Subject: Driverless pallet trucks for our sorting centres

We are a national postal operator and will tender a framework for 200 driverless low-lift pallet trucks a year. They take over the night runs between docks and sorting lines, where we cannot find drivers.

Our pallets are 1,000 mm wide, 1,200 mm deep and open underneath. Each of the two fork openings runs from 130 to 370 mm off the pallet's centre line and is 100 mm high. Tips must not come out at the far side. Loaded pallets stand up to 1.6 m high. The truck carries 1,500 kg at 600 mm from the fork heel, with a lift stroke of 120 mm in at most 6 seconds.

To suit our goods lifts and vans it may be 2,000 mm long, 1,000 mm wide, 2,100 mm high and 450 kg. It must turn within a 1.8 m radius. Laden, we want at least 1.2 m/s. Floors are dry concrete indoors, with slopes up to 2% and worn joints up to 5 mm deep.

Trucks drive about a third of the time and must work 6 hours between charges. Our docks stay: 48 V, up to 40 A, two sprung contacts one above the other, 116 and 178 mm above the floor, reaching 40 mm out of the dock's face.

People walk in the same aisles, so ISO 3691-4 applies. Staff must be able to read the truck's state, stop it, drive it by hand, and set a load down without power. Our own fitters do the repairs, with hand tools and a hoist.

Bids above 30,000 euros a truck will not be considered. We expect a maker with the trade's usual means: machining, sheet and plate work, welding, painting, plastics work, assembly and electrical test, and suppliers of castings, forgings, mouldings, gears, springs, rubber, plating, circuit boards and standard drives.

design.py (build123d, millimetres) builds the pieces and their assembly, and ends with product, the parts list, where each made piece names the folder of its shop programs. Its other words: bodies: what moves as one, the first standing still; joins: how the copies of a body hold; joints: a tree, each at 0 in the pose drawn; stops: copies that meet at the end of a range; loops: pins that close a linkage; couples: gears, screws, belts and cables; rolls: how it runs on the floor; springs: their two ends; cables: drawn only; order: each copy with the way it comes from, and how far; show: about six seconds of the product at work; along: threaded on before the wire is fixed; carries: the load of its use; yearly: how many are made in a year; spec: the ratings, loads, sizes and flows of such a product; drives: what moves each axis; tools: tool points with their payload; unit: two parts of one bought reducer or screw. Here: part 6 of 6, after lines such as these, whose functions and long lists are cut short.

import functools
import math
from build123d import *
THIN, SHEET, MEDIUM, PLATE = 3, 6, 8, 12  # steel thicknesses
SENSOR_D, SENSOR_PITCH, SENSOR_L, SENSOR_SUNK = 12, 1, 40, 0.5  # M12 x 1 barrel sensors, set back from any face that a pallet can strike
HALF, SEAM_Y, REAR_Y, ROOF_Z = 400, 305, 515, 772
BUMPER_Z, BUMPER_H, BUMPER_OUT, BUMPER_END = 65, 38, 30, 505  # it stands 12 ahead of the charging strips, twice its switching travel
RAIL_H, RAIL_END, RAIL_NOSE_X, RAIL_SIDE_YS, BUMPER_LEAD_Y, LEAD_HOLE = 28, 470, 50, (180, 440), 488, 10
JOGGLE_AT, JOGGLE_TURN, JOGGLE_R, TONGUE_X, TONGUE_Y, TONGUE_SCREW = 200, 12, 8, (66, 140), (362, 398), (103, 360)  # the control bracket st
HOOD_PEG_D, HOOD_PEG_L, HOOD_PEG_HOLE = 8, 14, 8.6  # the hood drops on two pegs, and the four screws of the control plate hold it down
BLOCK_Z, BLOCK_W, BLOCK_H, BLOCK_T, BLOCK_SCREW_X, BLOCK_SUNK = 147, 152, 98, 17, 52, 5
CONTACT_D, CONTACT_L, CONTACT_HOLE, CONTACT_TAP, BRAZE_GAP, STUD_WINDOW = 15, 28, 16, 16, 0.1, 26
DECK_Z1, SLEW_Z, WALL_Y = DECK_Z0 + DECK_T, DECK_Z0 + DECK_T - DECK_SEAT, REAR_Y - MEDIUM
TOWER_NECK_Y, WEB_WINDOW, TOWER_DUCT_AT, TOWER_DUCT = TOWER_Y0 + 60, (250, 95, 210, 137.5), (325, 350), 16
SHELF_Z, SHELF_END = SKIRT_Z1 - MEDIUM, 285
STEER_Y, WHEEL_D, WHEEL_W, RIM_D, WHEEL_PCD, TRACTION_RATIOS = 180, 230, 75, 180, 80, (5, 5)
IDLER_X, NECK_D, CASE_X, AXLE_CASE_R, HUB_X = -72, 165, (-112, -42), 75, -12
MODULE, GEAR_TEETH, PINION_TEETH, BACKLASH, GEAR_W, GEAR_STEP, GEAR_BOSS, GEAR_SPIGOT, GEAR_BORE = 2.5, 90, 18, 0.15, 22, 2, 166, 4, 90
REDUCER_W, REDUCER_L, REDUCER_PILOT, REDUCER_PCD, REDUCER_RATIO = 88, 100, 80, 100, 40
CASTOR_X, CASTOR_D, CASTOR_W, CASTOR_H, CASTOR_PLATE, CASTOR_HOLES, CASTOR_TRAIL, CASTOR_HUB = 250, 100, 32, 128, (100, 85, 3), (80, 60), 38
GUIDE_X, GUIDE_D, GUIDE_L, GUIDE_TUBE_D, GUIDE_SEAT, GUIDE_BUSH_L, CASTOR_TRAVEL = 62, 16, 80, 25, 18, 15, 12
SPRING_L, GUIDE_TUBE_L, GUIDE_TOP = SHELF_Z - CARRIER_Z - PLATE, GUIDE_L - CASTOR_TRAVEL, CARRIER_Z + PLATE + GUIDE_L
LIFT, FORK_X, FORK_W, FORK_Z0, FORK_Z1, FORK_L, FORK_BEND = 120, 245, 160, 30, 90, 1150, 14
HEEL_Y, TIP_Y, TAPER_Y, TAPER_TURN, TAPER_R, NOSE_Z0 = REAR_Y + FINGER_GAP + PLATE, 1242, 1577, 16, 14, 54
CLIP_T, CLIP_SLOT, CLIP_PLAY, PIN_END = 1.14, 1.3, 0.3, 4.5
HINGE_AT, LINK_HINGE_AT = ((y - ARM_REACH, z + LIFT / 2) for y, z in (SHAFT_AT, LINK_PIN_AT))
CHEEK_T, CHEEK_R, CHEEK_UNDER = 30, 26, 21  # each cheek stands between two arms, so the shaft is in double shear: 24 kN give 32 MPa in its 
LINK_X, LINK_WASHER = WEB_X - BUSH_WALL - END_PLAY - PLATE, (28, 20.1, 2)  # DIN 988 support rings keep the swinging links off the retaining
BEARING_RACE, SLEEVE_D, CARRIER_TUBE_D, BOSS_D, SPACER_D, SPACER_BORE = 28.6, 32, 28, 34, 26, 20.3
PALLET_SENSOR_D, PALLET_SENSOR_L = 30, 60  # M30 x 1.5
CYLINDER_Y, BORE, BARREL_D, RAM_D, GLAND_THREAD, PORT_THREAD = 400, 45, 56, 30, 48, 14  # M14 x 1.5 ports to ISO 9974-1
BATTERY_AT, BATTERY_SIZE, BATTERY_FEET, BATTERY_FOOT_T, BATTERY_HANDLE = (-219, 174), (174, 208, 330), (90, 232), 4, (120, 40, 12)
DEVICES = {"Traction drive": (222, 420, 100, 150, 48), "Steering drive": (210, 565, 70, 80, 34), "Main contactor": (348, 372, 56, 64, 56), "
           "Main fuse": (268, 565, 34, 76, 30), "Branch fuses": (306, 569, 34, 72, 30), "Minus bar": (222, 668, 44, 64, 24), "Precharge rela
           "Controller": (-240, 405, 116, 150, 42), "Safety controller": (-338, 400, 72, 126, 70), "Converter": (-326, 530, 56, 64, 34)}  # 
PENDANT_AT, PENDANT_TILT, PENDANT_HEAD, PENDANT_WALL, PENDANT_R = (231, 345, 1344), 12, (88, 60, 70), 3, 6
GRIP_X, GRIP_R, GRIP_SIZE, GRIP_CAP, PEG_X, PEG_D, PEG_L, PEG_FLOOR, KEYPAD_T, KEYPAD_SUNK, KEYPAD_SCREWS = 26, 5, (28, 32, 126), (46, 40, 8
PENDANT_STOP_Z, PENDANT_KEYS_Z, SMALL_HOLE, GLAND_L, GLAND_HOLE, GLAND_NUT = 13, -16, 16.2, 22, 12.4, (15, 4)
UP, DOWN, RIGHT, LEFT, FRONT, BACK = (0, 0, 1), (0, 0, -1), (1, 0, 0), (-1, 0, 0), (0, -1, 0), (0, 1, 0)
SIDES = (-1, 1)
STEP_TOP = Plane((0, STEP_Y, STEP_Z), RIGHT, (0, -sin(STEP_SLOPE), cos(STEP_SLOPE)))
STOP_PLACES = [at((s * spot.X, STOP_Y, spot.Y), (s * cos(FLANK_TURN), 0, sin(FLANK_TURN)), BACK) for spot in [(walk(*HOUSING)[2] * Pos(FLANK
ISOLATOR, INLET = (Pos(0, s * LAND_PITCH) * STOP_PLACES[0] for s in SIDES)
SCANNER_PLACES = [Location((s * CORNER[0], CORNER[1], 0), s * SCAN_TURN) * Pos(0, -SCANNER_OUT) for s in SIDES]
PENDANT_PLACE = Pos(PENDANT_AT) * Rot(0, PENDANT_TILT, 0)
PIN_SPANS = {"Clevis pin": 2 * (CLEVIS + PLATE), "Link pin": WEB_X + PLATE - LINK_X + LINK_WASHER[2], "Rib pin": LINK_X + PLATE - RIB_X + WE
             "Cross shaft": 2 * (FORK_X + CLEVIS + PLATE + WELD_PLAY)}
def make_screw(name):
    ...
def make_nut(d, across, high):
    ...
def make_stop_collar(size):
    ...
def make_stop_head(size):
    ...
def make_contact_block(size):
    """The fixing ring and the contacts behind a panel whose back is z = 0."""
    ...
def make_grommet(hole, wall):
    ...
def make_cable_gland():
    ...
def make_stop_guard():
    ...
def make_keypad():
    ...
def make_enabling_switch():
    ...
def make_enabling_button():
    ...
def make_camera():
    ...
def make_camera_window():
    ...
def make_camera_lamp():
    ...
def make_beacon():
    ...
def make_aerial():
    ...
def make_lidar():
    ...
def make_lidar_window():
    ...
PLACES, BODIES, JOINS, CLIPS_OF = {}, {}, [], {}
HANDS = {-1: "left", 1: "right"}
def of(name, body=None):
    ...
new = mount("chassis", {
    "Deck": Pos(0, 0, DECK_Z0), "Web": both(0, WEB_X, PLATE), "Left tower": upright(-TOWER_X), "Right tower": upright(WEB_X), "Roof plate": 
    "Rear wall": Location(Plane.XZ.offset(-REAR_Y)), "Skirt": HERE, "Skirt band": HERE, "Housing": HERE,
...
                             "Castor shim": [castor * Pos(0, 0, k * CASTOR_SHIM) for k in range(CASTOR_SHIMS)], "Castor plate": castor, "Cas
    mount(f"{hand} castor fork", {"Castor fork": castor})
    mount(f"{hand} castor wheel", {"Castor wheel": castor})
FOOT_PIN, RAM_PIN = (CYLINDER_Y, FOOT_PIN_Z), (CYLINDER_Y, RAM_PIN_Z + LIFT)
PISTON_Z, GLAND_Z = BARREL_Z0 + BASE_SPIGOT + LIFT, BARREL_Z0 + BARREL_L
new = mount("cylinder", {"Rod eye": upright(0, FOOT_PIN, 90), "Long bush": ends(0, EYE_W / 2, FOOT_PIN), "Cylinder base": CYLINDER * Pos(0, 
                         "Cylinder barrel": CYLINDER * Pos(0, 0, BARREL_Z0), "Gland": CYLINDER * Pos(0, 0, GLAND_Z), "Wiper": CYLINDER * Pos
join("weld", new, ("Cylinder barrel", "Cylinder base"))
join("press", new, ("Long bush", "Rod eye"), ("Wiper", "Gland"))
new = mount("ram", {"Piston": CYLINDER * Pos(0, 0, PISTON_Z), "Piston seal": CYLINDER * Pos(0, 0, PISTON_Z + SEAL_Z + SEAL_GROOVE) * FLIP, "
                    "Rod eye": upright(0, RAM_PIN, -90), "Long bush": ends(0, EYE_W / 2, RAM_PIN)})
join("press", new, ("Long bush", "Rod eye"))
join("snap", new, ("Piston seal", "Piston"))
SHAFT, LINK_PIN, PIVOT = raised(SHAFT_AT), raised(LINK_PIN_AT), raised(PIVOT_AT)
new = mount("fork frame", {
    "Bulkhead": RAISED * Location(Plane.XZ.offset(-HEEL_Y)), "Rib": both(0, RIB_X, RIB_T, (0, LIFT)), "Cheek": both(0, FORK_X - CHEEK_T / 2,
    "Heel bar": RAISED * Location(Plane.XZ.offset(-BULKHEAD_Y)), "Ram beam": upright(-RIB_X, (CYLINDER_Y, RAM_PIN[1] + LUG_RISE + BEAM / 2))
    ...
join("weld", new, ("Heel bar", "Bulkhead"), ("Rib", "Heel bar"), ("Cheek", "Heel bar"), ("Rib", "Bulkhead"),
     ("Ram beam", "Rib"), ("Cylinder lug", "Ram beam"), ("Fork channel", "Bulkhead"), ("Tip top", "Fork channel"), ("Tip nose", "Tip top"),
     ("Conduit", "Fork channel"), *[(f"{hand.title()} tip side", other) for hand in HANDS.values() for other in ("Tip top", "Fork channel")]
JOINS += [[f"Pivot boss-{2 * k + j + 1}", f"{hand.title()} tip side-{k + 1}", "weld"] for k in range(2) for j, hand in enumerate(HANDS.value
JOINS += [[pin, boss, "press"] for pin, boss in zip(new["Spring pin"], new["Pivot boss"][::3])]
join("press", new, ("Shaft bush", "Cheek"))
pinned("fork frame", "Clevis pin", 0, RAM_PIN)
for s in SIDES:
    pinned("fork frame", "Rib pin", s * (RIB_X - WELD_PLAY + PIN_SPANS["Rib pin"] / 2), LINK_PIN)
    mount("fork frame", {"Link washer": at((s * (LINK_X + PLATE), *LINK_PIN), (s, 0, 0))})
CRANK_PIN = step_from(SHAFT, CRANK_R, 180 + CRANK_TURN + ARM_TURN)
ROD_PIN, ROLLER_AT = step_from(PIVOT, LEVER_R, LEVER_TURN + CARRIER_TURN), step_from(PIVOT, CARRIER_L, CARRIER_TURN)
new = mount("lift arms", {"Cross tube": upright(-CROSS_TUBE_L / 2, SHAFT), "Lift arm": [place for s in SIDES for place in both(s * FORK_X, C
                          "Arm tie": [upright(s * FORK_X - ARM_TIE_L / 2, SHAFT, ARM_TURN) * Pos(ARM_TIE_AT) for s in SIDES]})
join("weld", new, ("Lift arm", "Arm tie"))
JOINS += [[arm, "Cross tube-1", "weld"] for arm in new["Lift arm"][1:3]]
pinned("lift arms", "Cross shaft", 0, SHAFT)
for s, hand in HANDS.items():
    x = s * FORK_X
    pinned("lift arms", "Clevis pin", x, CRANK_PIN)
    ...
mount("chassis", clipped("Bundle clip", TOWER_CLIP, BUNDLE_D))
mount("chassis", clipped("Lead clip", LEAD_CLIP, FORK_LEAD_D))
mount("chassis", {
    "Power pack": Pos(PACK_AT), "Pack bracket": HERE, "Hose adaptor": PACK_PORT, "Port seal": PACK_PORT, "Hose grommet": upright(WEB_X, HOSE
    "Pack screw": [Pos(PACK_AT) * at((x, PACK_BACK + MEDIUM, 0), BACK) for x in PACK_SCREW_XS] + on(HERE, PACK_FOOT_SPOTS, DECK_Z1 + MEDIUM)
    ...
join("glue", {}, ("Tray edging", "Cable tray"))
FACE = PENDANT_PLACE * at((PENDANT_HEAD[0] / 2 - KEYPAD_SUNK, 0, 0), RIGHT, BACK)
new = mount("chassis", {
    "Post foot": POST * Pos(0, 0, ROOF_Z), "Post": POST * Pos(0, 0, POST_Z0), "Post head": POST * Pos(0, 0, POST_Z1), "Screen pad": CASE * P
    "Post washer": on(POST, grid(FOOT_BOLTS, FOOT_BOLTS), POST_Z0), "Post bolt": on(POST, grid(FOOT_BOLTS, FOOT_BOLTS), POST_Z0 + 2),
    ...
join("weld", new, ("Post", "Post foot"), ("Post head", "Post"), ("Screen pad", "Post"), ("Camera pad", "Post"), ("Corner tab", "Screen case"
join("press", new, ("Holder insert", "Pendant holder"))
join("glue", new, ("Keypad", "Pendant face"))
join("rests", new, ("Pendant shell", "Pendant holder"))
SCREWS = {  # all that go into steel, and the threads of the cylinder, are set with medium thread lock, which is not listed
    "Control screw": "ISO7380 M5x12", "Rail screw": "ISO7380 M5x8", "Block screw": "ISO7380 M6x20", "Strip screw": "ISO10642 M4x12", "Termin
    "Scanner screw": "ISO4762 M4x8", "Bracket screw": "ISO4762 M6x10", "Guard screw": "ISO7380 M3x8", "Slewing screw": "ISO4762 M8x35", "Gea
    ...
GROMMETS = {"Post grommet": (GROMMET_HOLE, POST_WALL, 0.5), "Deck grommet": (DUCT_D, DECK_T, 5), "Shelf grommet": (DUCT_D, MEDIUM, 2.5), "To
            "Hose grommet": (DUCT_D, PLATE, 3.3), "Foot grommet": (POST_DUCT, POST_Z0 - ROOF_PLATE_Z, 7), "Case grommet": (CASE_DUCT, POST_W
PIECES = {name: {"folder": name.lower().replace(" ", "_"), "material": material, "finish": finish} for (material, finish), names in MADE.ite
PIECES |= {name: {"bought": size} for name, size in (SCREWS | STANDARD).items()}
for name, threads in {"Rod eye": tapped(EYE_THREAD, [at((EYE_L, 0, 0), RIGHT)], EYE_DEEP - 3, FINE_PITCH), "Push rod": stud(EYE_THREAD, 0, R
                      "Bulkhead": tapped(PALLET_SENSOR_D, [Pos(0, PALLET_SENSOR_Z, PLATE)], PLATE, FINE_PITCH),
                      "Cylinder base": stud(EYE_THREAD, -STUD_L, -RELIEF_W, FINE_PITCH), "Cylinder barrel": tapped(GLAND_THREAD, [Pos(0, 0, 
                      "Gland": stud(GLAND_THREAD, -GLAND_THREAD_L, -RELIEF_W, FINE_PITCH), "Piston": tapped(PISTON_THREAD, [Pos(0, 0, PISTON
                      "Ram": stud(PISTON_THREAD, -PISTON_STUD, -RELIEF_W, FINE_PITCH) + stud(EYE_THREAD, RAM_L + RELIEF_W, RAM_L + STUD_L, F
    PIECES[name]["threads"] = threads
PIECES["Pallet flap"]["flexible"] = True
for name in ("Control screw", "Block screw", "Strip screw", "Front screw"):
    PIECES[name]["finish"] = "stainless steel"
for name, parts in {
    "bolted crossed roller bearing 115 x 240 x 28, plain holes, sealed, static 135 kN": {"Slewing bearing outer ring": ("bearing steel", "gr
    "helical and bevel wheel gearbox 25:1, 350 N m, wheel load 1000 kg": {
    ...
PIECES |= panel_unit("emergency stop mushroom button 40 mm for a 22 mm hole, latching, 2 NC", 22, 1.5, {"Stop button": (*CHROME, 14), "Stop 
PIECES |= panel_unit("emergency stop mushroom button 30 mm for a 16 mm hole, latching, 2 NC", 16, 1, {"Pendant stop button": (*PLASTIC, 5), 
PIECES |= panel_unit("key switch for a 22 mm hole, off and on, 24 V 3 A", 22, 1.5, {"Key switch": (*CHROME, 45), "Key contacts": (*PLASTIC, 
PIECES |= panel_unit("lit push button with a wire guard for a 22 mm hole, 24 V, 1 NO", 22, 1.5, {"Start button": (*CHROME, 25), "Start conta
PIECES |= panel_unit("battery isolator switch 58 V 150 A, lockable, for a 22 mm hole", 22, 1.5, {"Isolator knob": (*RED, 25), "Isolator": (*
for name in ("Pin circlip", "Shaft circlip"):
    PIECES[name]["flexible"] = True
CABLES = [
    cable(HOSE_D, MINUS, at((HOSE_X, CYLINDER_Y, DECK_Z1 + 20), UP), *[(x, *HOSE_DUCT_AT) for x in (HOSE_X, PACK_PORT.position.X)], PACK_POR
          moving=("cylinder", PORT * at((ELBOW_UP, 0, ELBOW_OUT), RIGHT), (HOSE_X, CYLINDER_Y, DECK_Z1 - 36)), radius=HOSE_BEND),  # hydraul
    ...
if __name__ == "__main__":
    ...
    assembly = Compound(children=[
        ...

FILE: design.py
        *[place * make_keypad() for place in PLACES["Keypad"]],  # Keypad
        *[place * make_enabling_switch() for place in PLACES["Enabling switch"]],  # Enabling switch
        *[place * make_enabling_button() for place in PLACES["Enabling button"]],  # Enabling button
        *[place * make_stop_guard() for place in PLACES["Stop guard"]],  # Stop guard
        *[place * make_cable_gland() for place in PLACES["Cable gland"]],  # Cable gland
        *[place * make_nut(12, *GLAND_NUT) for place in PLACES["Gland nut"]],  # Gland nut
        *[place * make_stop_collar(16) for place in PLACES["Pendant stop button"]],  # Pendant stop button
        *[place * make_stop_head(16) for place in PLACES["Pendant stop head"]],  # Pendant stop head
        *[place * make_contact_block(16) for place in PLACES["Pendant stop contacts"]],  # Pendant stop contacts
        *[place * make_camera() for place in PLACES["Depth camera"]],  # Depth camera
        *[place * make_camera_window() for place in PLACES["Camera window"]],  # Camera window
        *[place * make_screw(SCREWS["Camera screw"]) for place in PLACES["Camera screw"]],  # Camera screw
        *[place * make_camera_lamp() for place in PLACES["Camera lamp"]],  # Camera lamp
        *[place * make_lidar() for place in PLACES["Lidar"]],  # Lidar
        *[place * make_lidar_window() for place in PLACES["Lidar window"]],  # Lidar window
        *[place * make_screw(SCREWS["Lidar screw"]) for place in PLACES["Lidar screw"]],  # Lidar screw
        *[place * make_grommet(*GROMMETS["Deck grommet"][:2]) for place in PLACES["Deck grommet"]],  # Deck grommet
        *[place * make_grommet(*GROMMETS["Shelf grommet"][:2]) for place in PLACES["Shelf grommet"]],  # Shelf grommet
        *[place * make_grommet(*GROMMETS["Tower grommet"][:2]) for place in PLACES["Tower grommet"]],  # Tower grommet
        *[place * make_grommet(*GROMMETS["Hose grommet"][:2]) for place in PLACES["Hose grommet"]],  # Hose grommet
        *[place * make_grommet(*GROMMETS["Foot grommet"][:2]) for place in PLACES["Foot grommet"]],  # Foot grommet
        *[place * make_grommet(*GROMMETS["Case grommet"][:2]) for place in PLACES["Case grommet"]],  # Case grommet
        *[place * make_grommet(*GROMMETS["Post grommet"][:2]) for place in PLACES["Post grommet"]],  # Post grommet
        *[place * make_beacon() for place in PLACES["Beacon"]],  # Beacon
        *[place * make_aerial() for place in PLACES["Aerial"]],  # Aerial
    ])


def put(copies, way=None, travel=0, **more):
    """A step of assembly: all copies of a piece, or those listed, come in from that way."""
    copies = [copies] if isinstance(copies, str) and (copies[0] == "@" or copies[-1].isdigit()) else of(copies) if isinstance(copies, str) else copies
    return {"put": copies, **({"from": list(way), "travel": travel} if way else {}), **more}


def place_of(copy):
    name, number = copy.rsplit("-", 1)
    return PLACES[name][int(number) - 1]


def fit(copies, travel, sign=1):
    """Steps for copies that each come in along their own z."""
    ways = {}
    for copy in of(copies) if isinstance(copies, str) else copies:
        ways.setdefault(tuple(round(sign * v, 4) + 0 for v in place_of(copy).z_axis.direction), []).append(copy)
    return [put(group, way, travel) for way, group in ways.items()]


def screw_in(*names):
    return [step for name in names for step in fit(name, float(SCREWS[name if isinstance(name, str) else name[0].rsplit("-", 1)[0]].split("x")[1]) + 12)]


def pin_in(copy, side, *further):
    """A pin goes in from that side, and a spiral ring is wound into each of its grooves."""
    return [put(copy, path=[[side * (PIN_SPANS[copy.rsplit("-", 1)[0]] + 2 * PIN_END), 0, 0], *further]), put(CLIPS_OF[copy], in_place="wound")]


def group(name, *steps):
    return {"group": name, "steps": list(steps)}


def sided(name, travel, first=0):
    """A left and a right copy, each from its own side."""
    return [put(copy, (s, 0, 0), travel) for s, copy in zip(SIDES, of(name)[first:])]


def castor_steps(s, hand):
    carrier, k, middle = f"{hand} castor", 2 * (s > 0), s * CASTOR_X
    return [put(of("Castor spring")[k:k + 2], DOWN, SPRING_L),
            group(carrier, put(of("Castor carrier", carrier)), *[put(shim, DOWN, 20) for shim in of("Castor shim", carrier)[::-1]],
                  put(of("Castor plate", carrier) + BODIES[f"{carrier} fork"] + BODIES[f"{carrier} wheel"], DOWN, 30),
                  *[put(bolt, path=[[0, 0, -20.5], [math.copysign(70, place_of(bolt).position.X - middle), 0, 0]]) for bolt in of("Castor bolt", carrier)]),
            put(f"@{carrier}", DOWN, 150), *fit(of("Guide screw", carrier), GUIDE_L + 20), *fit(of("Guide nut", carrier), 10)]


def scanner_steps(k):
    inward = (SCANNER_PLACES[k].y_axis.direction)
    return [group(f"scanner {k + 1}", put([f"Safety scanner-{k + 1}", f"Scanner window-{k + 1}"]), put(f"Scanner bracket-{k + 1}", inward, 20), *screw_in(of("Scanner screw")[4 * k:4 * k + 4]),
                  put(f"Scanner guard-{k + 1}", -inward, 10), *screw_in(of("Guard screw")[2 * k:2 * k + 2])),
            put(f"@scanner {k + 1}", DOWN, 180), *screw_in(of("Bracket screw")[2 * k:2 * k + 2])]


def fork_gear_steps(s, hand):
    """One fork's push rod, roller carrier and roller are built aside, and go into the fork from below."""
    rod, carrier, roller = f"{hand} rod", f"{hand} roller carrier", f"{hand} roller"
    along = place_of(of("Push rod", rod)[0]).z_axis.direction
    rings = list(zip(of("Bearing outer ring", roller), of("Bearing inner ring", carrier)))
    plates, (rod_pin, axle), k = of("Carrier plate", carrier), of("Carrier pin", carrier), s > 0
    return [group(rod, put(of("Push rod", rod)), put(of("Rod sleeve", rod), along, 20), put(of("Rod nut", rod), -along, 40), put(of("Rod eye", rod), -along, 25), *fit(of("Long bush", rod), 18)),
            group(roller, put(of("Roller core", roller) + of("Roller tread", roller)), put(list(rings[0]), LEFT, 18), put(of("Bearing sleeve", carrier), RIGHT, 80), put(list(rings[1]), RIGHT, 18),
                  *sided("Roller spacer", 6, 2 * k)),
            group(carrier, put(of("Carrier tube", carrier)), put(plates[0], LEFT, 15), put(plates[1], RIGHT, 15), *fit(of("Long bush", carrier), 18), put(f"@{roller}", DOWN, 70),
                  *pin_in(axle, s), put(f"@{rod}", UP, 50), *pin_in(rod_pin, s)),
            put(f"@{carrier}", path=[[0, 6, 0], [0, 0, -90]]), put(of("Fork pin")[k], (s, 0, 0), FORK_W), put(of("Spring pin")[k], DOWN, BOSS_D), *pin_in(of("Clevis pin", "lift arms")[k], -s)]


def device_steps(s):
    return [put([f"{name}-1" for name, sizes in DEVICES.items() if sizes[0] * s > 0], FRONT, 60), *screw_in([copy for copy in of("Device screw") if place_of(copy).position.X * s > 0])]


def link_steps(s, hand):
    link, (pin, *clips) = f"{hand} link", pin_in(of("Link pin", "chassis")[s > 0], -s)
    return [group(link, put(of("Upper link", link)), *fit(of("Short bush", link), 12)), put(f"@{link}", (-s, 0, 0), 20), put(of("Link washer", "chassis")[s > 0], (-s, 0, 0), 10), pin, *clips]


ORDER = [
    put("Deck"), put("Web", DOWN, 30), group("foot beam", put("Foot beam"), put(of("Cylinder lug", "chassis"), UP, 20)), put("@foot beam", DOWN, 100), put("Hinge seat", DOWN, 30),
    *sided("Shelf", 30), put("Guide tube", DOWN, GUIDE_L),  # the lower frame now goes to the mill
    put(["Left tower-1", "Right tower-1"], UP, 30), put("Roof plate", UP, 30), put("Rear wall", BACK, 30),  # the pivots are now line-bored
    put("Skirt", FRONT, REAR_Y), put("Skirt band", DOWN, 60), put("Housing", UP, 560),
    *fit(of("Short bush", "chassis"), 12), *fit("Guide bush", 18), put("Deck grommet", UP, 24), put("Shelf grommet", UP, 12), put("Tower grommet", LEFT, 16), put("Hose grommet", RIGHT, 16), *fit("Hood peg", 10),
    *[step for s, hand in HANDS.items() for step in link_steps(s, hand)],
    group("power panel", put("Power plate"), *device_steps(1)), put("@power panel", FRONT, WALL_Y), *screw_in(of("Plate screw")[4:]),
    *fit(of("Inductive sensor")[1:3], SENSOR_L, -1), *fit(of("Sensor nut")[1:3], 30),
    *[step for k, place in enumerate(STOP_PLACES) for step in (put([f"Stop button-{k + 1}", f"Stop button head-{k + 1}"], place.z_axis.direction, 15), *fit([f"Stop contacts-{k + 1}"], 12, -1))],
    *scanner_steps(0), *scanner_steps(1), *castor_steps(-1, "left"), *castor_steps(1, "right"),
    put("Cable tray", FRONT, TOWER_NECK_Y), *screw_in("Tray screw"), *fit("Tray edging", 6), *fit(of("Bundle clip", "chassis"), 20), *fit("Lead clip", 20), *screw_in(of("Clip screw", "chassis")),
    group("signal panel", put("Signal plate"), *device_steps(-1), *fit("Standoff", 8), put("IO board", FRONT, 20), *screw_in("Board screw"), put("Horn", FRONT, 20), *screw_in("Horn screw")),
    put("@signal panel", FRONT, WALL_Y), *screw_in(of("Plate screw")[:4]),
    *fit("Isolator knob", 15), *fit("Isolator", 12, -1), *fit("Charging inlet", 26), put("Inlet nut", path=[list(INLET.z_axis.direction * -80), [0, -260, 0]]), put("Eye bolt", UP, 24),
    *[group(f"strip {k}", put(f"Contact strip-{k}"), put(f"Contact stud-{k}", BACK, 10)) for k in (1, 2)],
    group("charging block", put("Charging block"), put("@strip 1", FRONT, CONTACT_L + 5), put("@strip 2", FRONT, CONTACT_L + 5), *screw_in("Strip screw")),
    put("@charging block", FRONT, 30), *fit("Block sleeve", BLOCK_T), *screw_in("Block screw"), *fit("Ring terminal", 15), *fit("Terminal washer", 10), *screw_in("Terminal screw"),
    put(["Slewing bearing outer ring-1", "Slewing bearing inner ring-1"], UP, 60), *screw_in("Slewing screw"),
    group("gearbox", put([f"Gearbox {part}-1" for part in ("housing", "input", "idler", "output")]), put(["Drive wheel rim-1", "Drive wheel tyre-1"], RIGHT, 50), *screw_in("Wheel bolt")),
    put("@gearbox", DOWN, 330), put("Ring gear", UP, 30), *screw_in("Gear screw", "Steering dog"), put("Pillar", UP, 100), put("Steering plate", UP, 100), *screw_in("Pillar screw"),
    group("traction motor", put(["Traction stator-1", "Traction rotor-1"]), put(["Brake-1", "Brake disc-1"], UP, 70), put("Loop bracket", UP, 20), *screw_in("Brake screw"),
          put(["Traction encoder-1", "Encoder disc-1"], UP, 25), *screw_in("Encoder screw"), *fit(of("Bundle clip", "steering"), 20), *screw_in(of("Clip screw", "steering"))),
    put("@traction motor", UP, 80), *fit("Motor screw", 260),
    *fit(of("Inductive sensor")[:1], SENSOR_L, -1), *fit(of("Sensor nut")[:1], 30),
    group("steering motor", put(["Steering reducer-1", "Reducer output-1", "Reducer sun-1"]), put("Steering pinion", DOWN, 30), put("Pinion washer", DOWN, 10), *screw_in("Pinion screw"),
          put(["Steering stator-1", "Steering rotor-1"], UP, 35), *screw_in("Servo screw")), put("@steering motor", UP, 70), *fit("Reducer screw", 240),
    put("Control bracket", FRONT, TONGUE_Y[1]), *screw_in("Tongue screw"),
    group("ram", put("Ram"), put("Piston", DOWN, 20), put("Piston seal", DOWN, 16)),
    group("cylinder", put("Cylinder base"), put("Cylinder barrel", UP, 10), *fit(of("Port seal", "cylinder"), 8), put("Hose elbow", RIGHT, 15), put(of("Rod eye", "cylinder"), DOWN, 25), put("@ram", UP, 70), put("Gland", UP, 200), put("Wiper", UP, 155),
          put(of("Rod eye", "ram"), UP, 25), *fit(of("Long bush", "cylinder") + of("Long bush", "ram"), 18)), put("@cylinder", BACK, 150), *pin_in(of("Clevis pin", "chassis")[0], -1),
    group("lift arms", put("Cross tube"), *sided("Lift arm", 30, 1), *sided("Arm tie", 30), put("Lift arm-1", LEFT, 30), put("Lift arm-4", RIGHT, 30)),
    group("ram beam", put("Ram beam"), put(of("Cylinder lug", "fork frame"), DOWN, 20)),
    group("fork frame", put("Bulkhead"), put("Heel bar", FRONT, 30), put("Rib", FRONT, 30), put("Cheek", FRONT, 30), put("@ram beam", UP, 110), put("Fork channel", BACK, 30), put("Conduit", DOWN, 50),
          put("Left tip side", BACK, 30), put("Right tip side", BACK, 30), put("Pivot boss", DOWN, 40), put("Tip top", UP, 20), put("Tip nose", BACK, 20),
          *sided("Shaft bush", CHEEK_T + 2), *fit("Tip sensor", SENSOR_L), *fit(of("Sensor nut", "fork frame"), 36), *fit("Pallet sensor", PALLET_SENSOR_L), *fit("Pallet sensor nut", PALLET_SENSOR_L), put("Pallet flap", BACK, 20), *screw_in("Flap screw"),
          put("Junction box", FRONT, 20), *screw_in("Junction screw"), put("@lift arms", FRONT, 80), put("Shaft shims", UP, 60), *pin_in("Cross shaft-1", 1), *fork_gear_steps(-1, "left"), *fork_gear_steps(1, "right")),
    put("@fork frame", BACK, 260), put("Hinge shims", DOWN, 50), put(of("Link washer", "fork frame"), path=[[0, 0, 60], [0, -400, 0]]),
    *[step for k, s in enumerate(SIDES) for step in pin_in(of("Clevis pin", "chassis")[k + 1], s) + pin_in(of("Rib pin")[k], -s, [0, 0, 82], [0, -400, 0])],
    *pin_in(of("Clevis pin", "fork frame")[0], -1, [0, -70, 0], [0, 0, 90], [0, -300, 0]),
    put("Battery", path=[[0, 0, 10], [0, -300, 0]]), *fit("Battery screw", BATTERY_SIZE[2]),
    group("power pack", put("Pack bracket"), put("Power pack", FRONT, 30), *screw_in(of("Pack screw")[:2]), *fit(of("Port seal", "chassis"), 16), *fit("Hose adaptor", 30)),
    put("@power pack", UP, 480), *screw_in(of("Pack screw")[2:]),
    put("Bumper rail", FRONT, RAIL_END), *screw_in("Rail screw"), put("Bumper", FRONT, BUMPER_END),
    group("screen case", put("Screen case"), put("Corner tab", FRONT, 10), put("Pendant socket", DOWN, 15), put("Socket nut", UP, 12),
          group("holder", put("Pendant holder"), *fit("Holder insert", 10)), put("@holder", RIGHT, 20), *screw_in("Holder screw")),
    group("screen", put("Screen front"), put(["Touch screen-1", "Screen glass-1"], FRONT, 40), *screw_in("Screen screw")),
    group("post", put("Post foot"), put("Post", UP, 20), put("Post head", UP, 20), put(["Screen pad-1", "Camera pad-1"], FRONT, 20), *fit("Post grommet", 8), put(["Lidar-1", "Lidar window-1"], UP, 20), *screw_in("Lidar screw"),
          put(["Beacon-1", "Aerial-1"], DOWN, 10), put(["Depth camera-1", "Camera window-1", "Camera lamp-1"], FRONT, 20), *screw_in("Camera screw")),
    put("@post", UP, 30), put("Post washer", UP, 10), *screw_in("Post bolt"), put("Foot grommet", DOWN, 32), put("@screen case", FRONT, 30), *screw_in("Case screw"),
    put("Case grommet", FRONT, 15), put("@screen", FRONT, 40), *screw_in("Front screw"),
    group("hood", put("Hood"), put("Hood block", DOWN, 30), *fit("Hood plug", 12)), put("@hood", path=[[0, 0, HOOD_PEG_L + 2], [0, -320, 0]]),
    group("controls", put("Control plate"), *fit(of("Key switch") + of("Start button"), 15), *fit(of("Key contacts") + of("Start contacts"), 12, -1)), put("@controls", STEP_TOP.z_dir, 50), *screw_in("Control screw"),
    group("pendant face", put("Pendant face"), *fit("Stop guard", 5), put(["Pendant stop button-1", "Pendant stop head-1"], FACE.z_axis.direction, 40), *fit("Pendant stop contacts", 12, -1), *fit("Keypad", 5)),
    group("pendant", put("Pendant shell"),
          put("Gland nut", path=[list(PENDANT_PLACE.z_axis.direction * (GRIP_SIZE[2] + PENDANT_HEAD[2] / 2)), list(FACE.z_axis.direction * 40)]), *fit("Cable gland", 10), put("@pendant face", FACE.z_axis.direction, 32),
          put(["Enabling switch-1", "Enabling button-1"], BACK, 20), *screw_in("Pendant screw")),
    put("@pendant", PENDANT_PLACE.z_axis.direction, PEG_L), put("Pendant plug", DOWN, 14)]


def hinge(name, parent, body, point, axis, **more):
    return {"name": name, "type": "hinge", "on": parent, "moves": body, "at": list(point), "axis": list(axis), **more}


STEER_AT, CASTOR_AXLE_AT = (0, STEER_Y, SLEW_Z), (STEER_Y + CASTOR_TRAIL, CASTOR_D / 2)
JOINTS = [  # the controller keeps the steering within 90 degrees; the dog meets the steering plate a little further on
    hinge("steering", "chassis", "steering", STEER_AT, UP, range=[-90, 90]), hinge("traction", "steering", "drive wheel", WHEEL.position, LEFT),
    hinge("gearbox idler", "steering", "gearbox idler", (IDLER_X, STEER_Y, WHEEL_D), UP), hinge("traction rotor", "steering", "traction rotor", MOTOR.position, UP),
    hinge("pinion", "chassis", "pinion", REDUCER.position, UP), hinge("steering rotor", "chassis", "steering rotor", SERVO.position, UP),
    hinge("cylinder foot", "chassis", "cylinder", (0, *FOOT_PIN), RIGHT),
    {"name": "lift", "type": "slide", "on": "cylinder", "moves": "ram", "at": [0, CYLINDER_Y, GLAND_Z], "axis": list(UP), "range": [-LIFT, 0]},
    hinge("ram pin", "ram", "fork frame", (0, *RAM_PIN), RIGHT), hinge("cross shaft", "fork frame", "lift arms", (0, *SHAFT), RIGHT)]
LOOPS = [{"between": ["lift arms", "chassis"], "at": [FORK_X, *HINGE_AT], "axis": list(RIGHT)}]
STOPS = [{"joint": "lift", "at": 0, "between": ["Piston-1", "Gland-1"]}, {"joint": "lift", "at": -LIFT, "between": ["Piston-1", "Cylinder base-1"]}]
SPRINGS = []
for s, hand in HANDS.items():
    x, link_x, castor, k = s * FORK_X, s * (LINK_X + PLATE / 2), f"{hand} castor", 2 * (s > 0)
    JOINTS += [hinge(f"{hand} link", "chassis", f"{hand} link", (link_x, *LINK_HINGE_AT), RIGHT), hinge(f"{hand} crank pin", "lift arms", f"{hand} rod", (x, *CRANK_PIN), RIGHT),
               hinge(f"{hand} carrier pivot", "fork frame", f"{hand} roller carrier", (x, *PIVOT), RIGHT), hinge(f"{hand} roller", f"{hand} roller carrier", f"{hand} roller", (x, *ROLLER_AT), LEFT),
               {"name": f"{castor} spring", "type": "slide", "on": "chassis", "moves": castor, "at": [s * CASTOR_X, STEER_Y, SHELF_Z], "axis": list(UP), "range": [0, CASTOR_TRAVEL]},
               hinge(f"{castor} swivel", castor, f"{castor} fork", (s * CASTOR_X, STEER_Y, CASTOR_H), UP), hinge(f"{castor} wheel", f"{castor} fork", f"{castor} wheel", (s * CASTOR_X, *CASTOR_AXLE_AT), LEFT)]
    LOOPS += [{"between": [f"{hand} link", "fork frame"], "at": [link_x, *LINK_PIN], "axis": list(RIGHT)}, {"between": [f"{hand} rod", f"{hand} roller carrier"], "at": [x, *ROD_PIN], "axis": list(RIGHT)}]
    STOPS += [{"joint": f"{castor} spring", "at": 0, "between": [f"Guide screw-{k + 1}", f"Guide tube-{k + 1}"]},
              {"joint": f"{castor} spring", "at": CASTOR_TRAVEL, "between": [of("Castor carrier", castor)[0], f"Guide tube-{k + 1}"]}]
    SPRINGS += [{"copy": copy, "from": [castor, list(place_of(copy).position)], "to": ["chassis", list(place_of(copy).position + (0, 0, SPRING_L))]} for copy in of("Castor spring")[k:k + 2]]

PAYLOAD, LOAD_Y = 1500, HEEL_Y + 600

product = {
    "name": "Autonomous pallet forklift AGV, 1500 kg", "yearly": 200, "pieces": PIECES, "bodies": BODIES, "joins": JOINS, "joints": JOINTS, "loops": LOOPS, "stops": STOPS, "springs": SPRINGS,
    "couples": [{"follows": "gearbox idler", "drive": "traction", "ratio": TRACTION_RATIOS[0], "between": ["Gearbox idler-1", "Gearbox output-1"], "unit": True},
                {"follows": "traction rotor", "drive": "gearbox idler", "ratio": -TRACTION_RATIOS[1], "between": ["Gearbox input-1", "Gearbox idler-1"], "unit": True},
                {"follows": "pinion", "drive": "steering", "ratio": -GEAR_TEETH / PINION_TEETH, "between": ["Steering pinion-1", "Ring gear-1"]},
                {"follows": "steering rotor", "drive": "pinion", "ratio": REDUCER_RATIO, "between": ["Reducer sun-1", "Reducer output-1"], "unit": True}],
    "drives": [{"joint": "traction", "by": ["Traction stator-1", "Traction rotor-1"], "rated": 110, "peak": 300, "speed": 700, "brake": True},
               {"joint": "steering", "by": ["Steering stator-1", "Steering rotor-1"], "rated": 110, "peak": 300, "speed": 90},
               {"joint": "lift", "by": ["Cylinder barrel-1", "Ram-1"], "rated": 18000, "peak": 19000, "speed": 25}],
    "tools": [{"on": copy, "at": [s * FORK_X, LOAD_Y, FORK_Z1 + LIFT], "payload_kg": PAYLOAD / 2} for s, copy in zip(SIDES, of("Fork channel"))],
    "carries": [{"on": of("Fork channel") + of("Tip top"), "newtons": round(9.81 * PAYLOAD, -2)}],
    "rolls": {"along": list(BACK), "driven_by": "traction", "wheels": [["traction", "Drive wheel tyre-1"], *[[f"{hand} {wheel}", of(piece)[s > 0]] for s, hand in HANDS.items()
                                                                                                           for wheel, piece in (("roller", "Roller tread"), ("castor wheel", "Castor wheel"))]]},
    "cables": CABLES, "order": ORDER,
    "show": [{"move": {"lift": -LIFT}, "seconds": 1.2}, {"move": {"traction": 360}, "seconds": 1.4}, {"move": {"lift": 0}, "seconds": 1.2}, {"move": {"traction": 0}, "seconds": 1.4},
             {"move": {"steering": 60}, "seconds": 0.7}, {"move": {"steering": -60}, "seconds": 1.3}, {"move": {"steering": 0}, "seconds": 0.7}],
    "spec": {"grams": 390000, "volts": 48, "watts": 300, "run_hours": 6, "loads": [{"in": "Cylinder barrel-1", "bar": 160}],
             "work": [{"drive": "lift", "by": "fluid", "out": "lift", "travel": LIFT, "newtons": 16000, "rated": 19000}]}}
